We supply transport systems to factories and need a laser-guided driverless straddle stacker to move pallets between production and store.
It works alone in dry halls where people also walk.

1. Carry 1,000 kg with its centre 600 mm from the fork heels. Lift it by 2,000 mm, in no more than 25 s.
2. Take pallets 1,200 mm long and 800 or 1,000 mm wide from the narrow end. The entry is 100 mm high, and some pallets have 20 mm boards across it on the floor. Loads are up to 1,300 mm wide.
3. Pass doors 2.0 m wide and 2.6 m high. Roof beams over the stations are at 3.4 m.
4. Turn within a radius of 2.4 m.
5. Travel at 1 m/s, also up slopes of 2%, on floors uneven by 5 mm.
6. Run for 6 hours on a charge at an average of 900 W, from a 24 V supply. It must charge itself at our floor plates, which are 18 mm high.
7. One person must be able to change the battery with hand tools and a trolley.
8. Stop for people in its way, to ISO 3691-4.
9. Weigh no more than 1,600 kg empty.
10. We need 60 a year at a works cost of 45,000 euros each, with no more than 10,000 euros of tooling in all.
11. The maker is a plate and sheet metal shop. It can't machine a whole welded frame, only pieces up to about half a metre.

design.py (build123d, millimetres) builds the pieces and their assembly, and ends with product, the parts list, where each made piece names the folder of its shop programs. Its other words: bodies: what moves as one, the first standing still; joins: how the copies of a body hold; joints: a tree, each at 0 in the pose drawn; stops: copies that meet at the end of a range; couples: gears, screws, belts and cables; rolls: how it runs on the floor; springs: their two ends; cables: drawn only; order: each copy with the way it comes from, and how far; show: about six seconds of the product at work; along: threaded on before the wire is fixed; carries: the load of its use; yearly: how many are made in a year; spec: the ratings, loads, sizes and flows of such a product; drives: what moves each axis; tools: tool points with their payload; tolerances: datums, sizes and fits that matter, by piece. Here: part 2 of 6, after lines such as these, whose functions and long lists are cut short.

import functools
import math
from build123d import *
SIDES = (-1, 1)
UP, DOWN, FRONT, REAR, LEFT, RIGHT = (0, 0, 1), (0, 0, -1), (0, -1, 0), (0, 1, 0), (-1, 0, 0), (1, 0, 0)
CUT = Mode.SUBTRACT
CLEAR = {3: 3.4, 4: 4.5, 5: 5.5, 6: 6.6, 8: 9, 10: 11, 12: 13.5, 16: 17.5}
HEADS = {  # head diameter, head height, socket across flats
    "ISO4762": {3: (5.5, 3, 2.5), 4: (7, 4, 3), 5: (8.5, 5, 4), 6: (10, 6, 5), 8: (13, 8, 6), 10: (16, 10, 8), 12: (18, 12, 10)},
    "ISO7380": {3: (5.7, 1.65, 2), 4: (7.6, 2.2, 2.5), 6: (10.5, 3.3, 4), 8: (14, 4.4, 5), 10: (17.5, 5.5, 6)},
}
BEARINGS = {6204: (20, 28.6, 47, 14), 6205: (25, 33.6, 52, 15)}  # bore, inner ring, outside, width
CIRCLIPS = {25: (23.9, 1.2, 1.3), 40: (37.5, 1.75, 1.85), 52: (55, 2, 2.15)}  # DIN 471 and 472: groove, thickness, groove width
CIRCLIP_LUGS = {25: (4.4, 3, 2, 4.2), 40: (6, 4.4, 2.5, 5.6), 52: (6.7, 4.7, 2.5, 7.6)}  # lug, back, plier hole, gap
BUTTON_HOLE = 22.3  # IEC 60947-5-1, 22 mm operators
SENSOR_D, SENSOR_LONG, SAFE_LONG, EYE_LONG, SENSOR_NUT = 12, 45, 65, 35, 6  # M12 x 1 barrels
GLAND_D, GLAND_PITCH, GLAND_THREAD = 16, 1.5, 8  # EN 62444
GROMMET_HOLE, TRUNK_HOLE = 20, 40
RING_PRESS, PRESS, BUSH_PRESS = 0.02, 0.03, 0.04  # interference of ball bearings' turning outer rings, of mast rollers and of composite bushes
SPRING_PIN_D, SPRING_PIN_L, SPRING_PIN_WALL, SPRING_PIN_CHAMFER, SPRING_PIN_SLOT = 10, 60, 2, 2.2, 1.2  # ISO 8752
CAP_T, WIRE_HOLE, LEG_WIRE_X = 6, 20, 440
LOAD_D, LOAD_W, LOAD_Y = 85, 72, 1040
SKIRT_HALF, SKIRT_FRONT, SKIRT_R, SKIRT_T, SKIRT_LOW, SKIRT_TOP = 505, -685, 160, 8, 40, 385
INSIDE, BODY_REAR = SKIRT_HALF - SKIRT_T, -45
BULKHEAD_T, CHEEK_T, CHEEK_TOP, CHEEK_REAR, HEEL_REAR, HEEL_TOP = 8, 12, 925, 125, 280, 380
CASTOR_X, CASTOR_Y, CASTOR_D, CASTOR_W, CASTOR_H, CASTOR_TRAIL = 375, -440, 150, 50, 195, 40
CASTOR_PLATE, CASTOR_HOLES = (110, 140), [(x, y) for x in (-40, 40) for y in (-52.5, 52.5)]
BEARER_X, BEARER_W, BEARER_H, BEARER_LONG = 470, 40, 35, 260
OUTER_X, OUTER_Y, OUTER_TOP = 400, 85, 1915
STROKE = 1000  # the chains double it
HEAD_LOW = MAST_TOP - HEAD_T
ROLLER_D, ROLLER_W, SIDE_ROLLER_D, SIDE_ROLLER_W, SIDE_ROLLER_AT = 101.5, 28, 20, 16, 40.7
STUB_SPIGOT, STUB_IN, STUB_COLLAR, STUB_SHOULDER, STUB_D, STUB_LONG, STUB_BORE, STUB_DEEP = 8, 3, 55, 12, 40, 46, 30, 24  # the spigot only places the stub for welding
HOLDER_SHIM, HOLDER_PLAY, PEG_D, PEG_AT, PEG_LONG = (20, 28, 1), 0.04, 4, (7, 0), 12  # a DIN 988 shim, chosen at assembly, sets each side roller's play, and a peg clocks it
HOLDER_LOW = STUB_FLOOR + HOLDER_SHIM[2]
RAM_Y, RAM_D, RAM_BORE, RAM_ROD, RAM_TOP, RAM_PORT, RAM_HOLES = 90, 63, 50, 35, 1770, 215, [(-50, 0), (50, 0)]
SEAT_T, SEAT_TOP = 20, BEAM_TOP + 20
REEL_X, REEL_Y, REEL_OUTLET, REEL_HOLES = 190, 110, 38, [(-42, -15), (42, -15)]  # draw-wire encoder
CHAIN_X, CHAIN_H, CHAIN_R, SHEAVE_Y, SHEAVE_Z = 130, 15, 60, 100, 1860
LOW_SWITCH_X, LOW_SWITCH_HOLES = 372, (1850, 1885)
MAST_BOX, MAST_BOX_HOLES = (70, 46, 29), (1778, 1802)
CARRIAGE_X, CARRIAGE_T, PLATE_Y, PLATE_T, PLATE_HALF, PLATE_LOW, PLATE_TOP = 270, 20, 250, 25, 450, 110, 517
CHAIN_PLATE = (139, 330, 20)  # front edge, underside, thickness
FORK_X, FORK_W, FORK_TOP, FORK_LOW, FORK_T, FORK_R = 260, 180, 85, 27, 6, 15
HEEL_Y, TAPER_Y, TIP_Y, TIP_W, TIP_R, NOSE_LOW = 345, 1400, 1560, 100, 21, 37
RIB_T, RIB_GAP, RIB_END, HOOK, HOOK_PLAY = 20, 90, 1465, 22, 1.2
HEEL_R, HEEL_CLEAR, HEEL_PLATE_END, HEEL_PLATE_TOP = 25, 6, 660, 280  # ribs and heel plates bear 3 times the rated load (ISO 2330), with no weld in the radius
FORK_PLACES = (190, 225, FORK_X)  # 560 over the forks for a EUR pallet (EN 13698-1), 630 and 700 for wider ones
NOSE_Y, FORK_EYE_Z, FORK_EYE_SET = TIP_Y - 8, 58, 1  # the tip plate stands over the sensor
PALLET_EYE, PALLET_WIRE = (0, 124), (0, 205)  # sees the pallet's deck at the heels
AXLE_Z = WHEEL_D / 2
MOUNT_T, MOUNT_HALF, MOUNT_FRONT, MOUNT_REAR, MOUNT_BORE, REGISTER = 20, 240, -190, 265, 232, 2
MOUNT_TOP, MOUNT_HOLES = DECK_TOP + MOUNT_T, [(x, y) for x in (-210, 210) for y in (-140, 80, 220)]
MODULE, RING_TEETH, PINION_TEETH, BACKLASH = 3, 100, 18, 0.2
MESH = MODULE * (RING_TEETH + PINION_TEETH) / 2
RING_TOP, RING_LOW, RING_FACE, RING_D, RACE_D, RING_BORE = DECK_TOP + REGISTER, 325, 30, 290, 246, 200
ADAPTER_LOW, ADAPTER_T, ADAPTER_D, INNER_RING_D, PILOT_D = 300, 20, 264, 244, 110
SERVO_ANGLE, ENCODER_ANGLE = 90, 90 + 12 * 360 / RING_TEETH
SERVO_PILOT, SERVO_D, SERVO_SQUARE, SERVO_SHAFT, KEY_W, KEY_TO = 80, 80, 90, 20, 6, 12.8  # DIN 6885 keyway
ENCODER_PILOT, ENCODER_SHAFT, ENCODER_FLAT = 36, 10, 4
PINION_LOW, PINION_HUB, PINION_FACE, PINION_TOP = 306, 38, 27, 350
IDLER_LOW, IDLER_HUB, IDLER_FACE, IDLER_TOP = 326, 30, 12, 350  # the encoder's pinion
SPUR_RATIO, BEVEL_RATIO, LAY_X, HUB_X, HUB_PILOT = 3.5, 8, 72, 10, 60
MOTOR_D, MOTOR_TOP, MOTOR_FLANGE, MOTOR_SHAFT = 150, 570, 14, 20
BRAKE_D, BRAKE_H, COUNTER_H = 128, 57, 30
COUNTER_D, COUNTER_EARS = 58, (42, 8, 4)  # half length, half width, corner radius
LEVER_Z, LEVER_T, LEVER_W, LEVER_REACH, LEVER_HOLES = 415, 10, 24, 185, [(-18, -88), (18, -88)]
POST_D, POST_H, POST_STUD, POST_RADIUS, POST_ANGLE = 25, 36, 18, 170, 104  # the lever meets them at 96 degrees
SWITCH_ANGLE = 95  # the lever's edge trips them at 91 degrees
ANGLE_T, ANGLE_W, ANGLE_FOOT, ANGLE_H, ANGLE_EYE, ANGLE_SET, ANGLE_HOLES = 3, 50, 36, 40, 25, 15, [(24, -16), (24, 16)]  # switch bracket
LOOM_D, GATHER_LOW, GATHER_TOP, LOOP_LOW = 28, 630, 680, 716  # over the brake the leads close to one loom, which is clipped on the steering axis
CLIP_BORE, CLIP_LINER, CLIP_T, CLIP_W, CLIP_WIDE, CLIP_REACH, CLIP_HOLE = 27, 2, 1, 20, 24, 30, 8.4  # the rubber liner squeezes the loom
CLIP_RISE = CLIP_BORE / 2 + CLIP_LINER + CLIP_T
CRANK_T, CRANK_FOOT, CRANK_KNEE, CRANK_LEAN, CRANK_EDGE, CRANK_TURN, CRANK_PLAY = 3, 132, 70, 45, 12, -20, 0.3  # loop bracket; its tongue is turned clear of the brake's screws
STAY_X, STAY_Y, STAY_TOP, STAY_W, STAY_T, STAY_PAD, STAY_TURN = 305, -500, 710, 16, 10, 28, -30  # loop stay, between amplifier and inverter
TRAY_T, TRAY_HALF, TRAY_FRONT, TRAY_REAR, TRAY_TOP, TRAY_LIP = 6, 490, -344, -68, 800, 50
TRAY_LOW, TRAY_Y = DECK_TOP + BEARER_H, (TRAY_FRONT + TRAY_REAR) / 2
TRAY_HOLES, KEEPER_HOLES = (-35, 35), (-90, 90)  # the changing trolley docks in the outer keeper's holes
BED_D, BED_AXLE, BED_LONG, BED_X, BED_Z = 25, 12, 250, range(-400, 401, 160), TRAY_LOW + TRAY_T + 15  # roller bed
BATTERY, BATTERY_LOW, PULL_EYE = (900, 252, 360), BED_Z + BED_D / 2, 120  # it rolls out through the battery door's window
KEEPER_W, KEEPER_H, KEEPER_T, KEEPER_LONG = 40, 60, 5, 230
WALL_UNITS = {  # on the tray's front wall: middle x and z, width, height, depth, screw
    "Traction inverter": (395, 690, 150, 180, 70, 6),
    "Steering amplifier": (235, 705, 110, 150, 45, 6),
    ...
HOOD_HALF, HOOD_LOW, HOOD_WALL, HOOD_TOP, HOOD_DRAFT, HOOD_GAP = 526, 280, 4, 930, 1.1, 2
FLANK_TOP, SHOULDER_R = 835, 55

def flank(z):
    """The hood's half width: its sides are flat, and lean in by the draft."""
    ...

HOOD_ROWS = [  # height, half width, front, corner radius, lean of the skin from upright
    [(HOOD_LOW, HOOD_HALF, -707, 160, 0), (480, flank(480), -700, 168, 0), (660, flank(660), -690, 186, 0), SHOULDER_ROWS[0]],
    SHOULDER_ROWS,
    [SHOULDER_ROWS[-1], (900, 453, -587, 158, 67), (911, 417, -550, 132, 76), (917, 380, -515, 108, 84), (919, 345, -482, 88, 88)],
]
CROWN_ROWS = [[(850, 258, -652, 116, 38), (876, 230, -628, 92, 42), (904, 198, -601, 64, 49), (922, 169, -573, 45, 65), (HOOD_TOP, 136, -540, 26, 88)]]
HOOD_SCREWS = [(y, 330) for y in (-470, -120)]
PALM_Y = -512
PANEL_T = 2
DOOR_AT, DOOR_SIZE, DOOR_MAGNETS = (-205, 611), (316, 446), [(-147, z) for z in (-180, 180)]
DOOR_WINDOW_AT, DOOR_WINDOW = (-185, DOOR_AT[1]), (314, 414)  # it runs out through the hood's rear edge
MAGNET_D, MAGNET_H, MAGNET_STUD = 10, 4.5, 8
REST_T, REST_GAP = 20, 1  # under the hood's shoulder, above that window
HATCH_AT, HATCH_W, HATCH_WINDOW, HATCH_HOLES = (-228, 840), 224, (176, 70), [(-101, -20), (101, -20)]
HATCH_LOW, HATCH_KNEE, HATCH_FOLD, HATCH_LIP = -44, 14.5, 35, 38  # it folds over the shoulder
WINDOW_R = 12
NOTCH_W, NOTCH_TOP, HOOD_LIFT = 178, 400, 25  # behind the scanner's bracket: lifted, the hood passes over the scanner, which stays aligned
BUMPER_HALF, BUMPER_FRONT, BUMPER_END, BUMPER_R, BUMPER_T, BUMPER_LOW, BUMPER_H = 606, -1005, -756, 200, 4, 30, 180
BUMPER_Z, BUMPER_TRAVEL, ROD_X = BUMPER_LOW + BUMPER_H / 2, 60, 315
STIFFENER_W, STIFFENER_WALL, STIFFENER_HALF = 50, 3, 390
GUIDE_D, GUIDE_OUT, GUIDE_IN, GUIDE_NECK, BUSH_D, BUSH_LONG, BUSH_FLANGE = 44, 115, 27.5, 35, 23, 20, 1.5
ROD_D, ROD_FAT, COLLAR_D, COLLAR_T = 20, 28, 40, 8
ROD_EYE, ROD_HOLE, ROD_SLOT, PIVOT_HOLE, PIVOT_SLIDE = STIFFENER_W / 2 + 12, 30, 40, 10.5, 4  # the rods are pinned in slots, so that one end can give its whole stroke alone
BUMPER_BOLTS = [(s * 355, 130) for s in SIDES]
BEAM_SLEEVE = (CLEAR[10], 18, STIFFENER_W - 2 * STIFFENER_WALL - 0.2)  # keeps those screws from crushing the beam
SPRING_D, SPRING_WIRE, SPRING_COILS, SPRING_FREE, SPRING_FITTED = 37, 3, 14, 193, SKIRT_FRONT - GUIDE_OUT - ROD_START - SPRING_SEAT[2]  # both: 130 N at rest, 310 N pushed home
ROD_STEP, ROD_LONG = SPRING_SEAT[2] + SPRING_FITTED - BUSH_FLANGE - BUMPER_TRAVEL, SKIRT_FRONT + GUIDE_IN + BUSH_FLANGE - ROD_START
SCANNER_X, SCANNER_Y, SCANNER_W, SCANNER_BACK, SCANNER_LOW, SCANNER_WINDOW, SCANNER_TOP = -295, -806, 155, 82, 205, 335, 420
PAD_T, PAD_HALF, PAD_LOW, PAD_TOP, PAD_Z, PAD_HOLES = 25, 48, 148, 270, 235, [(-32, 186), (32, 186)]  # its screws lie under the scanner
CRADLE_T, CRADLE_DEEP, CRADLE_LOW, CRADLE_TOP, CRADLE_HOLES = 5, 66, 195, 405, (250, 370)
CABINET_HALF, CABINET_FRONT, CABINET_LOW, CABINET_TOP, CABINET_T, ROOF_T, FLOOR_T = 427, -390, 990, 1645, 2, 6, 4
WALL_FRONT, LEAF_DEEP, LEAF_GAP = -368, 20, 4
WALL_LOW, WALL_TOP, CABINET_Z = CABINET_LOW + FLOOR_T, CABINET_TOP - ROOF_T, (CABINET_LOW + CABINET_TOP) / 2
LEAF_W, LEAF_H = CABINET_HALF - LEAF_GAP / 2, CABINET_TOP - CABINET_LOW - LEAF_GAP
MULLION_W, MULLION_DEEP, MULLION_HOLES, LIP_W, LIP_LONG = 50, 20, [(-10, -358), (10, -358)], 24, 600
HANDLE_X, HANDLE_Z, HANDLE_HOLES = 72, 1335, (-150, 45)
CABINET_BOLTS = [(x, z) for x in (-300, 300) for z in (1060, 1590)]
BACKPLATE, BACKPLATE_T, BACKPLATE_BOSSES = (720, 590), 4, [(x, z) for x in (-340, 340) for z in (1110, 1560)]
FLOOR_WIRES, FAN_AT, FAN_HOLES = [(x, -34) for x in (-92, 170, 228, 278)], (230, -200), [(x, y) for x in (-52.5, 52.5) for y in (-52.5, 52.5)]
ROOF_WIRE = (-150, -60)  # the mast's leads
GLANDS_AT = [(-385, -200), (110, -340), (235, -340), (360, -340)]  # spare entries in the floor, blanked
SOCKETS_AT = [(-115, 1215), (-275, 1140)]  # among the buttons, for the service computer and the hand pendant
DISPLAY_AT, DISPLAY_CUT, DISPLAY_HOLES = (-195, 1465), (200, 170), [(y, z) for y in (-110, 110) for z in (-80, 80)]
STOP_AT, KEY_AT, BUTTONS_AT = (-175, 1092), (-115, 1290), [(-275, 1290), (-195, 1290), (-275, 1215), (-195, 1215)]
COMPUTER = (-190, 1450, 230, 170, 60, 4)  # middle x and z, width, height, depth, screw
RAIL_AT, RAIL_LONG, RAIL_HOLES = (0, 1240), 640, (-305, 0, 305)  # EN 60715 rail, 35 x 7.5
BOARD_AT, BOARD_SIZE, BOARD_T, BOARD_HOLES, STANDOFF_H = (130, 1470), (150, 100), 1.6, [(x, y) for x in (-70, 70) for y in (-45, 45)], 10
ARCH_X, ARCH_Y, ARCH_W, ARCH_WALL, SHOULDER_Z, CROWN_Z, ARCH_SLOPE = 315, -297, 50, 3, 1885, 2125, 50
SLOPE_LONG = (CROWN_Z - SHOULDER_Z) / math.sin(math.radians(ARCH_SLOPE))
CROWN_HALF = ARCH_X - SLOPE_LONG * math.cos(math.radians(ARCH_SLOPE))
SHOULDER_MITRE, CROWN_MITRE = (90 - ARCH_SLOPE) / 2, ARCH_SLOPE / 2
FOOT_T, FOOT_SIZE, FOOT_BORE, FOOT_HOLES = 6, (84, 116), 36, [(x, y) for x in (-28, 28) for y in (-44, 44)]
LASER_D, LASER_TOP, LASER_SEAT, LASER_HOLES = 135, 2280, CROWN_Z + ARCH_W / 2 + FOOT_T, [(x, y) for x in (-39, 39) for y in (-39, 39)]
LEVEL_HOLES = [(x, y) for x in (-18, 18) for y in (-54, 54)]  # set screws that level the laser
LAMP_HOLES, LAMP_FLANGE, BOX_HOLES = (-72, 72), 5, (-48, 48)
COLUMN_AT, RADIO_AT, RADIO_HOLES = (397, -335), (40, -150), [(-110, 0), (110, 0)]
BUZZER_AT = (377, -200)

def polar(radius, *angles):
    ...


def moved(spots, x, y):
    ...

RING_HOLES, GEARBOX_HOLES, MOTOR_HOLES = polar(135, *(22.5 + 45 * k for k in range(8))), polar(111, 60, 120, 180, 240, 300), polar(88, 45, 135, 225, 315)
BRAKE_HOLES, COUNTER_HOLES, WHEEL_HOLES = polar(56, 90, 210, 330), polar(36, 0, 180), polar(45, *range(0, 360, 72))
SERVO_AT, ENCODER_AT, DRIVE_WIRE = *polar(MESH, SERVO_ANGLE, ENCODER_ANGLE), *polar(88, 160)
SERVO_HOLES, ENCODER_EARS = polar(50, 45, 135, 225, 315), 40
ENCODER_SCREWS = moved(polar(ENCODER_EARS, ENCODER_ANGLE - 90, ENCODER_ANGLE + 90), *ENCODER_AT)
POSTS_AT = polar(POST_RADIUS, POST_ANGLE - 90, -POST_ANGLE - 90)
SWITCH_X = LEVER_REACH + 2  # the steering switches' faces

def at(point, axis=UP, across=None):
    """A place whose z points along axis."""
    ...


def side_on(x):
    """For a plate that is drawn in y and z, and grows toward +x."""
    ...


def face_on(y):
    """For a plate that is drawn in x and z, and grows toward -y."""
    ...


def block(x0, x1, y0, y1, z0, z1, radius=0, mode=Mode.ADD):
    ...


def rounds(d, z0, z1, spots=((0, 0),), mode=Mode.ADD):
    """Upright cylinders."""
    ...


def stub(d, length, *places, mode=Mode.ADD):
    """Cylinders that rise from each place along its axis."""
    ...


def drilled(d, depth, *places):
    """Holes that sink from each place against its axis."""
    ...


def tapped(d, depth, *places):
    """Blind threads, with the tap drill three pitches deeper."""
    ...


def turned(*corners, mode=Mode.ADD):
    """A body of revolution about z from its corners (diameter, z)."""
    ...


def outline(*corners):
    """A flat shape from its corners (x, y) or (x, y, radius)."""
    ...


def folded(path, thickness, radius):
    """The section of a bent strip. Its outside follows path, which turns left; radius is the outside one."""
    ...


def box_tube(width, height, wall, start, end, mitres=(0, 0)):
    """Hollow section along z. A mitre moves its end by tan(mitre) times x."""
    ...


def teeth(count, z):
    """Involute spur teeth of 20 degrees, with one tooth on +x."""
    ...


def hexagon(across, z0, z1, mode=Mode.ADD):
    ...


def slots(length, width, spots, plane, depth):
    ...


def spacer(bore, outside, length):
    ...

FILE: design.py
def make_carriage_plate():
    with BuildPart() as plate:
        block(-PLATE_HALF, PLATE_HALF, PLATE_LOW, PLATE_TOP, 0, PLATE_T, 15)
        for x0, x1 in ((-410, -295), (-225, 225), (295, 410)):  # windows
            block(x0, x1, PLATE_LOW + 80, PLATE_TOP - 90, 0, PLATE_T, 25, CUT)
        tapped(12, 24, *[at((s * x, PLATE_TOP, PLATE_T / 2), REAR) for s in SIDES for x in FORK_PLACES])
        rounds(SENSOR_D, 0, PLATE_T, [PALLET_EYE], CUT)
    return plate.part


def make_chain_plate():
    front, _, thick = CHAIN_PLATE
    half = CARRIAGE_X - CARRIAGE_T
    with BuildPart() as plate:
        block(-half, half, front, PLATE_Y, 0, thick)
        rounds(CLEAR[16], 0, thick, [(s * CHAIN_X, SHEAVE_Y + CHAIN_R) for s in SIDES], CUT)
        rounds(WIRE_HOLE, 0, thick, [PALLET_WIRE], CUT)
        tapped(5, 10, at((REEL_X, REEL_Y + REEL_OUTLET, 0), DOWN))  # the draw wire's end
    return plate.part


def make_fork_rib():
    back, hook, under, top = PLATE_Y + PLATE_T, PLATE_Y - HOOK_PLAY, FORK_TOP - FORK_T, PLATE_TOP + HOOK
    with BuildPart() as rib:
        extrude(outline((back, FORK_LOW, 25), (HEEL_Y + 450, FORK_LOW), (RIB_END, under - 20), (RIB_END, under), (HEEL_Y, under, HEEL_R), (HEEL_Y, top),
                        (hook - HOOK, top, 10), (hook - HOOK, PLATE_TOP - HOOK, 4), (hook, PLATE_TOP - HOOK), (hook, PLATE_TOP), (back, PLATE_TOP),
                        (back, PLATE_LOW - HOOK_PLAY), (hook, PLATE_LOW - HOOK_PLAY), (hook, PLATE_LOW + 15), (hook - HOOK, PLATE_LOW + 15, 4),
                        (hook - HOOK, PLATE_LOW - HOOK, 10), (back, PLATE_LOW - 2 * HOOK)), RIB_T)
    return rib.part


def make_heel_plate():  # doubles a rib round the heel, and tapers out at both ends
    back, under = PLATE_Y + PLATE_T, FORK_TOP - FORK_T
    with BuildPart() as plate:
        extrude(outline((back, FORK_LOW, 25), (HEEL_PLATE_END - 120, FORK_LOW), (HEEL_PLATE_END, under - 12), (HEEL_PLATE_END, under), (HEEL_Y, under, HEEL_R),
                        (HEEL_Y, HEEL_PLATE_TOP), (HEEL_Y - 12, HEEL_PLATE_TOP), (back, HEEL_PLATE_TOP - 90)), RIB_T)
    return plate.part


def make_fork_blade():
    half = FORK_W / 2
    with BuildPart() as blade:
        extrude(face_on(TAPER_Y) * folded([(half, FORK_LOW), (half, FORK_TOP), (-half, FORK_TOP), (-half, FORK_LOW)], FORK_T, FORK_R + 5), TAPER_Y - HEEL_Y - HEEL_R - HEEL_CLEAR)
    return blade.part


def make_fork_shank():
    with BuildPart() as shank:
        block(-FORK_W / 2 + 20, FORK_W / 2 - 20, FORK_TOP - FORK_T + HEEL_R + HEEL_CLEAR, PLATE_TOP + HOOK, 0, FORK_T)
    return shank.part


def make_fork_hanger():
    with BuildPart() as hanger:
        block(-RIB_GAP / 2, RIB_GAP / 2, PLATE_Y - 15, HEEL_Y, 0, RIB_T)
        rounds(16, 0, RIB_T, [(0, PLATE_Y + PLATE_T / 2)], CUT)  # wide, so that the hooks carry the load and the screw only sets the fork's place
    return hanger.part


FORK_TAPER = [(FORK_W / 2, TAPER_Y), (TIP_W / 2, TIP_Y), (-TIP_W / 2, TIP_Y), (-FORK_W / 2, TAPER_Y)]


def make_fork_tip():
    with BuildPart() as tip:
        extrude(outline(*[(x, y, TIP_R) if y == TIP_Y else (x, y) for x, y in FORK_TAPER]), FORK_T)
    return tip.part


def make_fork_nose():
    with BuildPart() as nose:
        extrude(folded([(x, NOSE_Y if y == TIP_Y else TAPER_Y + 2) for x, y in FORK_TAPER], FORK_T, TIP_R), FORK_TOP - FORK_T - NOSE_LOW)
        drilled(SENSOR_D, FORK_T, at((0, NOSE_Y, FORK_EYE_Z - NOSE_LOW), REAR))
    return nose.part


# Drive and steering unit

def steering_switch_place(s):
    return Rot(0, 0, s * SWITCH_ANGLE - 90) * Pos(SWITCH_X + ANGLE_SET, 0)


def make_drive_plate():
    with BuildPart() as plate:
        block(-MOUNT_HALF, MOUNT_HALF, MOUNT_FRONT, MOUNT_REAR, 0, MOUNT_T, 20)
        rounds(MOUNT_BORE, 0, MOUNT_T, mode=CUT)
        rounds(RING_D + 0.1, 0, REGISTER, mode=CUT)  # centres the slewing ring
        rounds(CLEAR[10], 0, MOUNT_T, RING_HOLES, CUT)
        rounds(CLEAR[12], 0, MOUNT_T, MOUNT_HOLES, CUT)
        rounds(12, 0, MOUNT_T, POSTS_AT, CUT)
        tapped(5, 10, *[Pos(0, 0, MOUNT_T) * steering_switch_place(s) * Pos(*spot) for s in SIDES for spot in ANGLE_HOLES])
    return plate.part


def make_adapter_plate():
    with BuildPart() as plate:
        with BuildSketch() as plan:
            Circle(ADAPTER_D / 2)
            for angle, width, reach in ((SERVO_ANGLE, 120, MESH + 60), (ENCODER_ANGLE, 104, MESH + 34)):
                with Locations(Rot(0, 0, angle) * Pos(reach / 2, 0)):
                    RectangleRounded(reach, width, 12)
        extrude(amount=ADAPTER_T)
        rounds(INNER_RING_D + 0.1, ADAPTER_T - REGISTER, ADAPTER_T, mode=CUT)  # centres the inner ring
        for d, spots in ((PILOT_D, [(0, 0)]), (SERVO_PILOT, [SERVO_AT]), (ENCODER_PILOT, [ENCODER_AT]), (WIRE_HOLE, [DRIVE_WIRE]), (CLEAR[12], GEARBOX_HOLES),
                         (8, MOTOR_HOLES), (6, moved(SERVO_HOLES, *SERVO_AT)), (6, ENCODER_SCREWS)):
            rounds(d, 0, ADAPTER_T, spots, CUT)
    return plate.part


def make_steering_pinion():
    high = PINION_TOP - PINION_LOW
    with BuildPart() as pinion:
        extrude(teeth(PINION_TEETH, high - PINION_FACE), PINION_FACE)
        rounds(PINION_HUB, 0, high - PINION_FACE)
        rounds(SERVO_SHAFT, 0, high, mode=CUT)
        block(0, KEY_TO, -KEY_W / 2, KEY_W / 2, 0, high, mode=CUT)
    return pinion.part


def make_encoder_pinion():
    high = IDLER_TOP - IDLER_LOW
    with BuildPart() as pinion:
        extrude(teeth(PINION_TEETH, high - IDLER_FACE), IDLER_FACE)
        rounds(IDLER_HUB, 0, high - IDLER_FACE)
        rounds(ENCODER_SHAFT, 0, high, mode=CUT)
        drilled(4, IDLER_HUB / 2, at((0, IDLER_HUB / 2, (high - IDLER_FACE) / 2), REAR))
    return pinion.part


def make_steering_lever():
    with BuildPart() as lever:
        extrude(outline((-32, -77, 3), (-32, -101, 6), (-LEVER_W / 2, -135, 20), (-LEVER_W / 2, 1 - LEVER_REACH, 5), (LEVER_W / 2, 1 - LEVER_REACH, 5), (LEVER_W / 2, -135, 20), (32, -101, 6), (32, -77, 3)), LEVER_T)
        rounds(CLEAR[8], 0, LEVER_T, LEVER_HOLES, CUT)
    return lever.part


def make_stop_post():
    with BuildPart() as post:
        turned((0, -POST_STUD), (10, -POST_STUD), (12, 1 - POST_STUD), (12, -4), (9.5, -4), (9.5, 0), (POST_D, 0), (POST_D, POST_H - 1), (POST_D - 2, POST_H), (0, POST_H))
        drilled(6, POST_D, at((0, POST_D / 2, 10), REAR))  # tommy bar
    return post.part


def make_switch_bracket():
    with BuildPart() as bracket:
        extrude(Plane.XZ * folded([(0, ANGLE_H), (0, 0), (ANGLE_FOOT, 0)], ANGLE_T, 2.5 * ANGLE_T), ANGLE_W / 2, both=True)
        drilled(SENSOR_D + 0.5, ANGLE_T, at((0, 0, ANGLE_EYE), LEFT))
        rounds(CLEAR[5], 0, ANGLE_T, ANGLE_HOLES, CUT)
    return bracket.part


def make_loop_bracket():  # the encoder's case and ears locate it, and the brake's screws hold it
    lean, top, inside, outside = math.radians(CRANK_LEAN), LOOP_LOW + CRANK_EDGE - MOTOR_TOP - BRAKE_H, 1.5 * CRANK_T, 2.5 * CRANK_T
    face, back, heel = -CLIP_RISE, -CLIP_RISE - CRANK_T, -CLIP_RISE - (CRANK_KNEE - CRANK_T) * math.tan(lean)
    x, y, radius = [size + CRANK_PLAY for size in COUNTER_EARS]
    with BuildPart() as bracket:
        tongue = outline((0, 0), (0, CRANK_T), (heel, CRANK_T, inside), (face, CRANK_KNEE, outside), (face, top), (back, top),
                         (back, CRANK_KNEE + CRANK_T * math.tan(lean / 2), inside), (heel - CRANK_T * math.tan(math.pi / 4 + lean / 2), 0, outside))
        extrude(side_on(-CRANK_EDGE) * tongue, CLIP_REACH + 2 * CRANK_EDGE)
        fillet(bracket.edges().filter_by(Axis.Y).group_by(Axis.Z)[-1], 2 * CRANK_T)
        rounds(CRANK_FOOT, 0, CRANK_T)
        with BuildSketch(Plane.XY.rotated((0, 0, -CRANK_TURN))):
            Circle(COUNTER_D / 2 + CRANK_PLAY)
            RectangleRounded(2 * x, 2 * y, radius)
            with Locations(*BRAKE_HOLES):
                Circle(CLEAR[6] / 2)
        extrude(amount=CRANK_T, mode=CUT)
        drilled(CLEAR[8], CRANK_T, at((CLIP_REACH, face, top - CRANK_EDGE), REAR))
    return bracket.part


def make_loop_stay():
    with BuildPart() as stay:
        with BuildSketch():
            Rectangle(STAY_W, TRAY_FRONT - STAY_Y, align=(Align.CENTER, Align.MIN))
            with Locations(Rot(Z=STAY_TURN) * Pos(CLIP_REACH / 2, 0)):
                SlotCenterToCenter(CLIP_REACH, STAY_PAD)
        extrude(amount=STAY_T)
        rounds(8, 0, STAY_T, mode=CUT)
    return stay.part


# Battery bay and hood

def unit_holes(x, z, width, height, *_):
    """Where a unit's flange is screwed: at its corners, or at both ends of a small one."""
    rows = (-height / 2 + 10, height / 2 - 10) if height > 100 else (0,)
    return [(x + u, z + v) for u in (-width / 2 + 9, width / 2 - 9) for v in rows]


bed_screws = [at((x, y, BED_Z), out) for y, out in ((TRAY_FRONT, FRONT), (TRAY_REAR, REAR)) for x in BED_X]


def make_battery_tray():
    with BuildPart() as tray:
        section = folded([(TRAY_FRONT, TRAY_TOP), (TRAY_FRONT, TRAY_LOW), (TRAY_REAR, TRAY_LOW), (TRAY_REAR, TRAY_LOW + TRAY_LIP)], TRAY_T, 2 * TRAY_T)
        extrude(Plane.YZ * section, TRAY_HALF, both=True)
        rounds(CLEAR[10], TRAY_LOW, TRAY_LOW + TRAY_T, [(s * BEARER_X, TRAY_Y + y) for s in SIDES for y in TRAY_HOLES + KEEPER_HOLES], CUT)
        drilled(CLEAR[6], TRAY_T, *bed_screws)
        drilled(6, TRAY_T, *[at((x, TRAY_FRONT, z), FRONT) for unit in WALL_UNITS.values() for x, z in unit_holes(*unit)])
    return tray.part


def make_battery_keeper():
    with BuildPart() as keeper:
        extrude(Pos(0, 0, -KEEPER_LONG / 2) * outline((0, 0), (KEEPER_W, 0), (KEEPER_W, KEEPER_T), (KEEPER_T, KEEPER_T), (KEEPER_T, KEEPER_H), (0, KEEPER_H)), KEEPER_LONG)
        for d, spots in ((CLEAR[10], KEEPER_HOLES), (18, TRAY_HOLES)):  # its own screws, and room for the heads of the tray's
            drilled(d, KEEPER_T, *[at((BEARER_X - BATTERY[0] / 2, 0, z), FRONT) for z in spots])
    return keeper.part


def hood_body(zones, wall, rear):
    """The hood's skin as a solid, or with wall the room inside it."""
    with BuildPart() as body:
        for rows in zones:
            for z, half, front, radius, lean in rows:
                inset, drop = wall * math.cos(math.radians(lean)), wall * math.sin(math.radians(lean))
                with BuildSketch(Plane.XY.offset(z - drop)) as plan:
                    with Locations((0, (front + inset + rear) / 2)):
                        Rectangle(2 * (half - inset), rear - front - inset)
                    fillet(plan.vertices().group_by(Axis.Y)[0], radius - inset)
            loft()
    return body.part


def on_flank(s, y, z):
    lean = math.radians(HOOD_DRAFT)
    return at((s * flank(z), y, z), (s * math.cos(lean), 0, math.sin(lean)), (0, s, 0))


hood_screws = [on_flank(s, *spot) for s in SIDES for spot in HOOD_SCREWS]
battery_door, hatch = on_flank(1, *DOOR_AT) * Pos(0, 0, MAGNET_H), on_flank(-1, *HATCH_AT)
magnets, hatch_holes = [battery_door * Pos(*spot, -MAGNET_H) for spot in DOOR_MAGNETS], [hatch * Pos(*spot) for spot in HATCH_HOLES]
panel_holes = magnets + hatch_holes


def make_hood():
    with BuildPart() as hood:
        for zones in (HOOD_ROWS, CROWN_ROWS):
            add(hood_body(zones, 0, BODY_REAR - HOOD_GAP))
        for zones in (HOOD_ROWS, CROWN_ROWS):
            add(hood_body(zones, HOOD_WALL, BODY_REAR + 20), mode=CUT)
        for s, middle, window in ((1, DOOR_WINDOW_AT, DOOR_WINDOW), (-1, HATCH_AT, HATCH_WINDOW)):
            with BuildSketch(Plane.YZ.offset(s * HOOD_HALF)):
                with Locations(middle):
                    RectangleRounded(*window, WINDOW_R)
            extrude(amount=SHOULDER_R, both=True, mode=CUT)
        with BuildSketch(Plane(face_on(HOOD_ROWS[0][0][2]))):
            with Locations((SCANNER_X, HOOD_LOW)):
                RectangleRounded(NOTCH_W, 2 * (NOTCH_TOP - HOOD_LOW), WINDOW_R)
        extrude(amount=4 * HOOD_WALL, both=True, mode=CUT)
        drilled(5, 2 * HOOD_WALL, *[hole * Pos(0, 0, 1) for hole in panel_holes])  # M4 inserts
        drilled(CLEAR[8], 2 * HOOD_WALL, *[hole * Pos(0, 0, 1) for hole in hood_screws])
        rounds(BUTTON_HOLE, HOOD_TOP - 2 * HOOD_WALL, HOOD_TOP + 1, [(0, PALM_Y)], CUT)
    return hood.part


def make_battery_door():
    with BuildPart() as door:
        with BuildSketch():
            RectangleRounded(*DOOR_SIZE, 8)
            with Locations((0, DOOR_SIZE[1] / 2 - 27)):
                SlotOverall(250, 20, mode=CUT)  # hand grip
        extrude(amount=PANEL_T)
    return door.part


def make_door_post():  # its outer edge lies flush with the battery door, and takes the hinges
    low, top = [(battery_door * Pos(0, s * DOOR_SIZE[1] / 2, PANEL_T)).position for s in SIDES]
    with BuildPart() as post:
        extrude(outline((INSIDE + CHEEK_T, low.Z), (low.X, low.Z, 3), (top.X, top.Z, 3), (INSIDE + CHEEK_T, top.Z)), CHEEK_T)
    return post.part


def make_hood_rest():
    radius = SHOULDER_R - HOOD_WALL - REST_GAP
    with BuildPart() as rest:
        with BuildSketch():
            Circle(radius)
            with Locations((0, -REST_T)):
                Rectangle(radius, radius + REST_T, align=Align.MIN, mode=Mode.INTERSECT)
        extrude(amount=REST_T)
    return rest.part


def make_hatch():
    lip = Pos(0, HATCH_KNEE, PANEL_T) * Rot(X=-HATCH_FOLD)
    _, *tip = (lip * Pos(0, HATCH_LIP)).position
    with BuildPart() as flap:
        extrude(Plane.YZ * folded([tip, (HATCH_KNEE, PANEL_T), (HATCH_LOW, PANEL_T)], PANEL_T, 2 * PANEL_T), HATCH_W / 2, both=True)
        rounds(CLEAR[4], 0, PANEL_T, HATCH_HOLES, CUT)
        slots(70, 16, [(-42, HATCH_LIP / 2 - 1)], Plane(lip), PANEL_T)  # finger grip
    return flap.part


# Bumper and scanner bracket

def make_bumper():
    with BuildPart() as bumper:
        extrude(folded([(-BUMPER_HALF, BUMPER_END), (-BUMPER_HALF, BUMPER_FRONT), (BUMPER_HALF, BUMPER_FRONT), (BUMPER_HALF, BUMPER_END)], BUMPER_T, BUMPER_R), BUMPER_H)
        drilled(CLEAR[10], BUMPER_T, *[at((x, BUMPER_FRONT, z - BUMPER_LOW), FRONT) for x, z in BUMPER_BOLTS])
    return bumper.part


def make_bumper_beam():
    half = STIFFENER_W / 2
    with BuildPart() as beam:
        box_tube(STIFFENER_W, STIFFENER_W, STIFFENER_WALL, -STIFFENER_HALF, STIFFENER_HALF)
        slots(ROD_SLOT, ROD_HOLE, [(s * ROD_X, 0) for s in SIDES], Plane(at((half, 0, 0), RIGHT, UP)), STIFFENER_WALL)
        slots(PIVOT_HOLE + PIVOT_SLIDE, PIVOT_HOLE, [(ROD_X + PIVOT_SLIDE / 2, 0)], Plane.ZX, half)
        drilled(PIVOT_HOLE, STIFFENER_W, at((0, half, -ROD_X), REAR))
        drilled(CLEAR[10], STIFFENER_W, *[at((-half, z - BUMPER_Z, x), LEFT) for x, z in BUMPER_BOLTS])
    return beam.part


def make_beam_sleeve():
    return spacer(*BEAM_SLEEVE)


def make_bumper_rod():
    d = ROD_D - 0.1
    with BuildPart() as rod:
        turned((0, -ROD_EYE), (ROD_FAT - 2, -ROD_EYE), (ROD_FAT, 1 - ROD_EYE), (ROD_FAT, ROD_STEP), (d, ROD_STEP), (d, ROD_LONG - 1), (d - 2, ROD_LONG), (0, ROD_LONG))
        drilled(SPRING_PIN_D, ROD_FAT, at((0, ROD_FAT / 2, -STIFFENER_W / 2), REAR))
        tapped(10, 22, at((0, 0, ROD_LONG)))
    return rod.part


def make_bumper_collar():
    return spacer(CLEAR[10], COLLAR_D, COLLAR_T)


def make_bumper_spring():
    return spacer(SPRING_D - 2 * SPRING_WIRE, SPRING_D, SPRING_FITTED)


CRADLE_Y = SKIRT_FRONT - PAD_T
CRADLE_SCREW_Y = CRADLE_Y - CRADLE_DEEP + 20


def make_scanner_bracket():
    half = SCANNER_W / 2 + CRADLE_T
    with BuildPart() as bracket:
        section = folded([(half, CRADLE_Y - CRADLE_DEEP), (half, CRADLE_Y), (-half, CRADLE_Y), (-half, CRADLE_Y - CRADLE_DEEP)], CRADLE_T, 2.25 * CRADLE_T)
        extrude(Pos(0, 0, CRADLE_LOW) * section, CRADLE_TOP - CRADLE_LOW)
        extrude(face_on(CRADLE_Y) * outline((-PAD_HALF, CRADLE_LOW), (-PAD_HALF, PAD_LOW, 8), (PAD_HALF, PAD_LOW, 8), (PAD_HALF, CRADLE_LOW)), CRADLE_T)
        drilled(WIRE_HOLE, CRADLE_T, at((0, CRADLE_Y, PAD_Z), REAR))
        drilled(CLEAR[8], CRADLE_T, *[at((x, CRADLE_Y, z), REAR) for x, z in PAD_HOLES])
        drilled(CLEAR[6] + 1, CRADLE_T, *[at((s * half, CRADLE_SCREW_Y, z), (s, 0, 0)) for s in SIDES for z in CRADLE_HOLES])  # with play to level the scan
    return bracket.part

# Control cabinet

def make_cabinet_wall():
    half = CABINET_HALF
    with BuildPart() as wall:
        extrude(Pos(0, 0, WALL_LOW) * folded([(half, WALL_FRONT), (half, 0), (-half, 0), (-half, WALL_FRONT)], CABINET_T, 2 * CABINET_T), WALL_TOP - WALL_LOW)
        drilled(CLEAR[10], CABINET_T, *[at((x, 0, z), REAR) for x, z in CABINET_BOLTS])
        slots(90, 6, [(x, z) for x in (-110, 0, 110) for z in (1480, 1500, 1520)], Plane.XZ, CABINET_T)  # air outlet
        drilled(BUTTON_HOLE, CABINET_T, at((-half, *STOP_AT), LEFT), *[at((half, *spot), RIGHT) for spot in (STOP_AT, KEY_AT, *BUTTONS_AT, *SOCKETS_AT)])
        drilled(CLEAR[4], CABINET_T, *[at((half, *spot), RIGHT) for spot in moved(DISPLAY_HOLES, *DISPLAY_AT)])
        with BuildSketch(Plane.YZ.offset(half)):
            with Locations(DISPLAY_AT):
                RectangleRounded(*DISPLAY_CUT, 3)
        extrude(amount=-CABINET_T, mode=CUT)
    return wall.part


def cabinet_plan():
    return outline((-CABINET_HALF, WALL_FRONT), (CABINET_HALF, WALL_FRONT), (CABINET_HALF, 0, 2 * CABINET_T), (-CABINET_HALF, 0, 2 * CABINET_T))


def make_cabinet_roof():
    with BuildPart() as roof:
        extrude(cabinet_plan(), ROOF_T)
        rounds(FOOT_BORE, 0, ROOF_T, [(s * ARCH_X, ARCH_Y) for s in SIDES], CUT)
        rounds(6, 0, ROOF_T, [spot for s in SIDES for spot in moved(FOOT_HOLES, s * ARCH_X, ARCH_Y)] + moved(RADIO_HOLES, *RADIO_AT), CUT)
        rounds(BUTTON_HOLE, 0, ROOF_T, [COLUMN_AT, RADIO_AT, BUZZER_AT], CUT)
        rounds(GROMMET_HOLE, 0, ROOF_T, [ROOF_WIRE], CUT)
        rounds(CLEAR[6], 0, ROOF_T, MULLION_HOLES, CUT)
    return roof.part


def make_cabinet_floor():
    with BuildPart() as floor:
        extrude(cabinet_plan(), FLOOR_T)
        rounds(GROMMET_HOLE, 0, FLOOR_T, FLOOR_WIRES, CUT)
        rounds(GLAND_D, 0, FLOOR_T, GLANDS_AT, CUT)
        rounds(CLEAR[6], 0, FLOOR_T, MULLION_HOLES, CUT)
        rounds(4, 0, FLOOR_T, moved(FAN_HOLES, *FAN_AT), CUT)
        slots(88, 7, moved([(0, 12 * k) for k in range(-3, 4)], *FAN_AT), Plane.XY, FLOOR_T)  # air inlet
    return floor.part


def make_mullion():
    with BuildPart() as post:
        block(-MULLION_W / 2, MULLION_W / 2, WALL_FRONT, WALL_FRONT + MULLION_DEEP, WALL_LOW, WALL_TOP)
        tapped(6, 15, *[at((x, y, z), way) for x, y in MULLION_HOLES for z, way in ((WALL_LOW, DOWN), (WALL_TOP, UP))])
    return post.part


def door_pan():
    """A door's face lies on z = 0, and its four flanges rise from it."""
    x, y, radius = LEAF_W / 2, LEAF_H / 2, 2 * CABINET_T
    for plane, half, long in ((Plane.XZ, x, y), (Plane.YZ, y, x)):
        extrude(plane * folded([(-half, LEAF_DEEP), (-half, 0), (half, 0), (half, LEAF_DEEP)], CABINET_T, radius), long - radius, both=True)


def make_left_door():
    with BuildPart() as door:
        door_pan()
    return door.part


LEAF_X = CABINET_HALF - LEAF_W / 2


def make_right_door():
    x, y = HANDLE_X - LEAF_X, CABINET_Z - HANDLE_Z
    with BuildPart() as door:
        door_pan()
        rounds(BUTTON_HOLE, 0, CABINET_T, [(x, y)], CUT)
        rounds(CLEAR[5], 0, CABINET_T, [(x, y - z) for z in HANDLE_HOLES], CUT)
    return door.part


def make_door_lip():  # lies behind the right door, which so holds the left one shut
    with BuildPart() as lip:
        block(-LIP_W / 2, LIP_W / 2, -LIP_LONG / 2, LIP_LONG / 2, 0, CABINET_T, 3)
    return lip.part


BACKPLATE_Z = sum(z for _, z in CABINET_BOLTS) / len(CABINET_BOLTS)


def make_backplate():
    wide, high = BACKPLATE
    with BuildPart() as plate:
        block(-wide / 2, wide / 2, BACKPLATE_Z - high / 2, BACKPLATE_Z + high / 2, 0, BACKPLATE_T, 8)
        rounds(24, 0, BACKPLATE_T, CABINET_BOLTS, CUT)  # the cabinet's own screws pass here
        rounds(CLEAR[8], 0, BACKPLATE_T, BACKPLATE_BOSSES, CUT)
        rounds(4, 0, BACKPLATE_T, unit_holes(*COMPUTER) + moved([(x, 0) for x in RAIL_HOLES], *RAIL_AT), CUT)
        rounds(3, 0, BACKPLATE_T, moved(BOARD_HOLES, *BOARD_AT), CUT)
    return plate.part


def make_output_board():
    with BuildPart() as board:
        with BuildSketch():
            Rectangle(*BOARD_SIZE)
            with Locations(*BOARD_HOLES):
                Circle(1.6, mode=CUT)
        extrude(amount=BOARD_T)
    return board.part


# Sensor arch. Each tube's +x side lies on the outside of the arch.

def make_arch_leg():
    with BuildPart() as tube:
        box_tube(ARCH_W, ARCH_W, ARCH_WALL, 0, SHOULDER_Z - CABINET_TOP - FOOT_T, (0, SHOULDER_MITRE))
    return tube.part


def make_arch_slope():
    with BuildPart() as tube:
        box_tube(ARCH_W, ARCH_W, ARCH_WALL, -SLOPE_LONG / 2, SLOPE_LONG / 2, (-SHOULDER_MITRE, CROWN_MITRE))
        drilled(12, ARCH_WALL, at((ARCH_W / 2, 0, 0), RIGHT))  # the lamp's lead
        drilled(3, ARCH_WALL, *[at((ARCH_W / 2, 0, z), RIGHT) for z in LAMP_HOLES])
    return tube.part


def make_arch_crown():
    with BuildPart() as tube:
        box_tube(ARCH_W, ARCH_W, ARCH_WALL, -CROWN_HALF, CROWN_HALF, (-CROWN_MITRE, CROWN_MITRE))
        drilled(25, ARCH_W, at((ARCH_W / 2, 0, 0), RIGHT))  # the laser's leads
        drilled(3, ARCH_WALL, *[at((-ARCH_W / 2, 0, z), LEFT) for z in BOX_HOLES])
    return tube.part


def make_arch_foot():
    with BuildPart() as foot:
        with BuildSketch():
            RectangleRounded(*FOOT_SIZE, 10)
            Circle(FOOT_BORE / 2, mode=CUT)
            with Locations(*FOOT_HOLES):
                Circle(CLEAR[6] / 2, mode=CUT)
        extrude(amount=FOOT_T)
    return foot.part


def make_laser_seat():
    with BuildPart() as seat:
        with BuildSketch():
            Circle(LASER_D / 2 + 2.5)
            Circle(12.5, mode=CUT)
            with Locations(*LASER_HOLES):
                Circle(CLEAR[6] / 2, mode=CUT)
        extrude(amount=FOOT_T)
        rounds(6, 0, FOOT_T, LEVEL_HOLES, CUT)
    return seat.part


# Standard parts

@functools.cache
def make_screw(standard, d, length):
    with BuildPart() as screw:
        turned((0, -length), (d - 0.8, -length), (d, 0.4 - length), (d, 0), (0, 0))
        if standard == "ISO4026":
            hexagon(d / 2, -d / 2, 0, CUT)
        else:
            head, high, socket = HEADS[standard][d]
            rounds(head, 0, high)
            fillet(screw.edges().group_by(Axis.Z)[-1], 0.8 * high if standard == "ISO7380" else d / 10)
            hexagon(socket, 0.45 * high, high, CUT)
    return screw.part


def make_nut(d, across, high):
    with BuildPart() as nut:
        hexagon(across, 0, high)
        rounds(d, 0, high, mode=CUT)
    return nut.part


def make_lock_nut():
    with BuildPart() as nut:
        add(make_nut(10, 16, 8.4))
        turned((10, 8.4), (15, 8.4), (15, 10.3), (12.8, 11.4), (10, 11.4))
    return nut.part


def make_panel_nut():
    with BuildPart() as nut:
        rounds(29, 0, 6)
        rounds(22, 0, 6, mode=CUT)
        rounds(3, 0, 6, polar(14.5, *range(0, 360, 45)), CUT)
    return nut.part


def make_inner_ring(size):
    bore, ring, _, width = BEARINGS[size]
    return spacer(bore, ring, width)


def make_outer_ring(size):
    _, ring, outside, width = BEARINGS[size]
    return spacer(ring + 0.6, outside, width)


def make_shaft_circlip(size):
    (groove, thick, _), (lug, back, hole, gap) = CIRCLIPS[size], CIRCLIP_LUGS[size]
    inner, across = groove / 2, gap / 2 + hole
    with BuildPart() as ring:
        with BuildSketch() as flat:
            with Locations((0, 0.2 * back)):
                Circle(inner + 0.8 * back)  # off centre: the ring thins towards its lugs
            with Locations((-across, -0.6 * inner), (across, -0.6 * inner)):
                Rectangle(2 * hole, inner + lug, align=(Align.CENTER, Align.MAX))
            Circle(inner + lug, mode=Mode.INTERSECT)
            Circle(inner, mode=CUT)
            Rectangle(gap, inner + 2 * lug, align=(Align.CENTER, Align.MAX), mode=CUT)
            fillet(flat.vertices(), 0.15 * back)
            with Locations(*[(s * across, -math.sqrt((inner + lug - hole) ** 2 - across**2)) for s in SIDES]):
                Circle(hole / 2, mode=CUT)
        extrude(amount=thick)
    return ring.part


def make_bore_circlip(size):
    (groove, thick, _), (lug, back, hole, gap) = CIRCLIPS[size], CIRCLIP_LUGS[size]
    outer, across = groove / 2, gap / 2 + hole
    reach = outer - lug + hole
    turn = math.asin(across / reach)
    with BuildPart() as ring:
        with BuildSketch() as flat:
            Circle(outer + back)
            with Locations((0, -0.2 * back)):
                Circle(outer - 0.8 * back, mode=CUT)
            with Locations(Rot(0, 0, math.degrees(turn)) * Pos(-gap / 4, -outer)):
                Rectangle(2 * hole + gap / 2, 2 * lug)
            mirror(about=Plane.YZ)
            Circle(outer, mode=Mode.INTERSECT)
            Rectangle(gap, 2 * outer, align=(Align.CENTER, Align.MAX), mode=CUT)
            fillet(flat.vertices(), 0.2 * back)
            with Locations(*[(s * across, -reach * math.cos(turn)) for s in SIDES]):
                Circle(hole / 2, mode=CUT)
        extrude(amount=thick)
    return ring.part


def make_insert():
    with BuildPart() as insert:
        turned((4, -HOOD_WALL), (5, -HOOD_WALL), (5, 0), (4, 0))
    return insert.part


def make_door_magnet():
    with BuildPart() as magnet:
        turned((0, -MAGNET_STUD), (4, -MAGNET_STUD), (4, 0), (MAGNET_D, 0), (MAGNET_D, MAGNET_H), (0, MAGNET_H))
    return magnet.part


def make_gland():
    with BuildPart() as gland:
        turned((0, -GLAND_THREAD), (GLAND_D, -GLAND_THREAD), (GLAND_D, 5.5), (21, 5.5), (21, 19), (15, 25), (0, 25))
        hexagon(19, 0, 3.5)
    return gland.part


def make_bush():
    with BuildPart() as bush:
        turned((ROD_D, -BUSH_LONG), (BUSH_D + BUSH_PRESS, -BUSH_LONG), (BUSH_D + BUSH_PRESS, 0), (30, 0), (30, BUSH_FLANGE), (ROD_D, BUSH_FLANGE))
    return bush.part


def make_spring_pin():
    with BuildPart() as pin:
        with Locations((0, 0, -SPRING_PIN_L / 2)):
            Cylinder(SPRING_PIN_D / 2, SPRING_PIN_L)
            chamfer(pin.edges().filter_by(GeomType.CIRCLE), SPRING_PIN_CHAMFER, 0.5 * SPRING_PIN_WALL)
            Cylinder(SPRING_PIN_D / 2 - SPRING_PIN_WALL, SPRING_PIN_L, mode=Mode.SUBTRACT)
        with Locations((0, -SPRING_PIN_D / 2, -SPRING_PIN_L / 2)):
            Box(SPRING_PIN_SLOT, SPRING_PIN_D, SPRING_PIN_L, mode=Mode.SUBTRACT)
    return pin.part


def make_grommet(panel, hole=GROMMET_HOLE):
    bore = hole - 5
    with BuildPart() as grommet:
        rounds(hole + 5, 0, 2)
        rounds(hole + 2.5, -panel - 2, -panel)  # the lip that snaps through
        fillet(grommet.edges(), 0.8)
        rounds(hole, -panel, 0)
        turned((0, 2), (bore + 0.6, 2), (bore, 1.7), (bore, -panel - 1.7), (bore + 0.6, -panel - 2), (0, -panel - 2), mode=CUT)
    return grommet.part


def make_clip_band():  # a P-clip, drawn shut about the loom's axis, which is z
    with BuildPart() as band:
        rounds(2 * CLIP_RISE, -CLIP_W / 2, CLIP_W / 2)
        block(0, CLIP_REACH + CLIP_W / 2, -CLIP_RISE, 2 * CLIP_T - CLIP_RISE, -CLIP_W / 2, CLIP_W / 2)
        fillet(band.edges().filter_by(Axis.Y).group_by(Axis.X)[-1], 0.4 * CLIP_W)
        rounds(CLIP_BORE + 2 * CLIP_LINER, -CLIP_W / 2, CLIP_W / 2, mode=CUT)
        drilled(CLIP_HOLE, 2 * CLIP_T, at((CLIP_REACH, -CLIP_RISE, 0), FRONT))
    return band.part


def make_clip_liner():  # its lips round the band's edges are left off
    with BuildPart() as liner:
        rounds(CLIP_BORE + 2 * CLIP_LINER, -CLIP_WIDE / 2, CLIP_WIDE / 2)
        rounds(CLIP_BORE, -CLIP_WIDE / 2, CLIP_WIDE / 2, mode=CUT)
    return liner.part


def make_standoff():
    with BuildPart() as standoff:
        rounds(6.5, 0, STANDOFF_H)
        chamfer(standoff.edges().filter_by(GeomType.CIRCLE), 0.44)
        with BuildSketch():
            RegularPolygon(5.5 / 2, 6, major_radius=False, rotation=30)
        extrude(amount=STANDOFF_H, mode=Mode.INTERSECT)
        drilled(3, 6, at((0, 0, STANDOFF_H)))
        turned((0, 0), (2.35, 0), (2.35, -0.75), (3, -0.75), (3, -5.7), (2.4, -6), (0, -6))
    return standoff.part


def make_barrel_sensor(length):
    """Its sensing face lies at the origin and looks along +z."""
    with BuildPart() as sensor:
        turned((0, 0), (10.5, 0), (10.5, -1), (SENSOR_D, -1), (SENSOR_D, 3 - length), (8, -length), (0, -length))
    return sensor.part


# Bought units of the running gear and the mast

def make_load_wheel():
    half, (_, _, outside, width) = LOAD_W / 2, BEARINGS[6204]
    seat = outside - RING_PRESS
    with BuildPart() as wheel:
        turned((seat, -half), (LOAD_D - 5, -half), (LOAD_D, 2.5 - half), (LOAD_D, half - 2.5), (LOAD_D - 5, half), (seat, half), (seat, half - width), (40, half - width), (40, width - half), (seat, width - half))
    return wheel.part


CASTOR_AXLE = at((0, CASTOR_TRAIL, CASTOR_D / 2 - CASTOR_H), RIGHT)


def make_castor_plate():
    wide, long = CASTOR_PLATE
    with BuildPart() as plate:
        block(-wide / 2, wide / 2, -long / 2, long / 2, -6, 0, 10)
        rounds(CLEAR[10], -6, 0, CASTOR_HOLES, CUT)
        turned((0, -6), (84, -6), (84, -16), (20, -16), (20, -30.2), (34, -30.2), (34, -36), (0, -36))  # upper race and king pin
    return plate.part


def make_castor_fork():
    axle, half = CASTOR_D / 2 - CASTOR_H, CASTOR_W / 2 + 1.5
    with BuildPart() as fork:
        extrude(Plane.YZ * outline((-42, -24), (48, -24), (CASTOR_TRAIL + 22, axle - 18, 16), (CASTOR_TRAIL - 16, axle - 18, 16)), half + 5, both=True)
        block(-half, half, -100, 100, -CASTOR_H, -30, mode=CUT)
        rounds(88, -24, -16.1)
        rounds(20.2, -30, -16, mode=CUT)
        stub(15, 2 * half + 10, CASTOR_AXLE * Pos(0, 0, -half - 5))
    return fork.part


def make_castor_wheel():
    half = CASTOR_W / 2
    with BuildPart() as wheel:
        turned((15.2, -half - 1.3), (30, -half - 1.3), (50, -10), (110, -10), (120, -half), (CASTOR_D - 8, -half), (CASTOR_D, 4 - half),
               (CASTOR_D, half - 4), (CASTOR_D - 8, half), (120, half), (110, 10), (50, 10), (30, half + 1.3), (15.2, half + 1.3))
    return wheel.part


def make_roller_inner():
    with BuildPart() as ring:
        turned((STUB_D, 0), (58, 0), (58, 8), (70, 8), (70, ROLLER_W - 8), (58, ROLLER_W - 8), (58, ROLLER_W), (STUB_D, ROLLER_W))
    return ring.part


def make_roller_outer():
    with BuildPart() as ring:
        turned((58.2, 1), (ROLLER_D - 5, 1), (ROLLER_D, 3.5), (ROLLER_D, ROLLER_W - 3.5), (ROLLER_D - 5, ROLLER_W - 1), (58.2, ROLLER_W - 1),
               (58.2, ROLLER_W - 7.9), (70.1, ROLLER_W - 7.9), (70.1, 7.9), (58.2, 7.9))
    return ring.part


SIDE_AXLE = at((0, 0, SIDE_ROLLER_AT), RIGHT)


def make_side_roller_holder():
    half = SIDE_ROLLER_W / 2
    with BuildPart() as holder:
        rounds(STUB_BORE - HOLDER_PLAY, HOLDER_LOW, STUB_LONG)
        rounds(PEG_D, HOLDER_LOW - PEG_LONG, HOLDER_LOW, [PEG_AT])
        block(-half - 0.1, half + 0.1, -STUB_BORE, STUB_BORE, SIDE_ROLLER_AT - 11, STUB_LONG, mode=CUT)
        stub(8, SIDE_ROLLER_W + 2, SIDE_AXLE * Pos(0, 0, -half - 1))
    return holder.part


def make_side_roller():
    half = SIDE_ROLLER_W / 2
    with BuildPart() as roller:
        turned((8.1, -half), (SIDE_ROLLER_D, -half), (SIDE_ROLLER_D, half), (8.1, half))
    return roller.part


RAM_PISTON, RAM_FLANGE = (50, 90), 16


def make_cylinder_barrel():
    high, port = RAM_TOP - SEAT_TOP, RAM_PORT - SEAT_TOP
    with BuildPart() as barrel:
        block(-66, 66, -35, 35, 0, RAM_FLANGE, 10)
        rounds(CLEAR[12], 0, RAM_FLANGE, RAM_HOLES, CUT)
        turned((0, 0), (RAM_D, 0), (RAM_D, high - 8), (48, high - 8), (44, high), (0, high))
        stub(24, 45, at((0, -20, port), FRONT))  # hose-burst valve, G1/4
        rounds(RAM_BORE, RAM_PISTON[0], RAM_PISTON[1] + STROKE, mode=CUT)
        rounds(RAM_ROD + 0.1, RAM_PISTON[0], high, mode=CUT)
        rounds(20, port - 5, RAM_PISTON[0], mode=CUT)
        stub(9, 65, at((0, 0, port), FRONT), mode=CUT)
    return barrel.part


def make_cylinder_rod():
    high = HEAD_LOW - SEAT_TOP
    with BuildPart() as rod:
        rounds(RAM_BORE - 0.1, *RAM_PISTON)
        rounds(RAM_ROD, RAM_PISTON[1], high)
        drilled(10, 25, at((0, 0, high)))
    return rod.part


ANCHOR_STUD, ANCHOR_EYE, ANCHOR_NUT = 65, 30, 14.8
ANCHOR_FINGER, ANCHOR_SLOT, ANCHOR_PIN = 2.4, 5.1, 5.95


def make_chain_anchor():  # three fingers take the two pairs of inner plates of a BL534 chain (ISO 4347)
    with BuildPart() as anchor:
        rounds(16, -ANCHOR_STUD, 0)
        block(-11, 11, -11, 11, 0, ANCHOR_EYE)
        for s in SIDES:
            block(s * ANCHOR_FINGER / 2, s * (ANCHOR_FINGER / 2 + ANCHOR_SLOT), -11, 11, ANCHOR_EYE - CHAIN_H - 2, ANCHOR_EYE, mode=CUT)
        stub(ANCHOR_PIN, 24, at((-12, 0, ANCHOR_EYE - CHAIN_H / 2), RIGHT))
    return anchor.part


def make_height_encoder():
    with BuildPart() as reel:
        block(-52, 52, -28, 20, 0, 5, 4)
        rounds(CLEAR[6], 0, 5, REEL_HOLES, CUT)
        block(-32, 32, -28, 48, 0, 68, 6)
        rounds(12, 68, 78, [(0, REEL_OUTLET)])
        stub(14, 10, at((0, -28, RAM_PORT - SEAT_TOP), FRONT))
    return reel.part


WIRE_END = 14


def make_wire_end():
    with BuildPart() as end:
        hexagon(8, 0, WIRE_END)
        rounds(5, -7, 0)
    return end.part


def make_mast_switch():
    with BuildPart() as switch:
        block(-20, 20, LOW_SWITCH_HOLES[0] - 14, OUTER_TOP - 1, 0, 34, 4)
        rounds(CLEAR[5], 0, 34, [(0, z) for z in LOW_SWITCH_HOLES], CUT)
    return switch.part


def make_mast_box():
    wide, high, deep = MAST_BOX
    middle = sum(MAST_BOX_HOLES) / 2
    with BuildPart() as box:
        block(-wide / 2, wide / 2, middle - high / 2, middle + high / 2, 0, deep, 8)
        fillet(box.edges().group_by(Axis.Z)[-1], 3)
        rounds(CLEAR[5], 0, deep, [(0, z) for z in MAST_BOX_HOLES], CUT)
    return box.part


# Bought units of the drive. Most are drawn about the steering axis, at their height above the floor.

RACE_Z, GEARBOX_FLANGE, SPUR_Z = 349, 12, (258, 280)
SPUR_PINION = 2 * LAY_X / (1 + SPUR_RATIO)
WHEEL_AXIS = at((0, 0, AXLE_Z), RIGHT)


def make_slewing_ring_outer():
    with BuildPart() as ring:
        extrude(teeth(RING_TEETH, RING_LOW), RING_FACE)
        rounds(RING_D, RING_LOW, RING_TOP)
        rounds(INNER_RING_D + 0.4, RING_LOW, RING_TOP, mode=CUT)
        rounds(RACE_D + 8.1, RACE_Z - 6.05, RACE_Z + 6.05, mode=CUT)
        rounds(10, RING_TOP - 22, RING_TOP, RING_HOLES, CUT)
    return ring.part
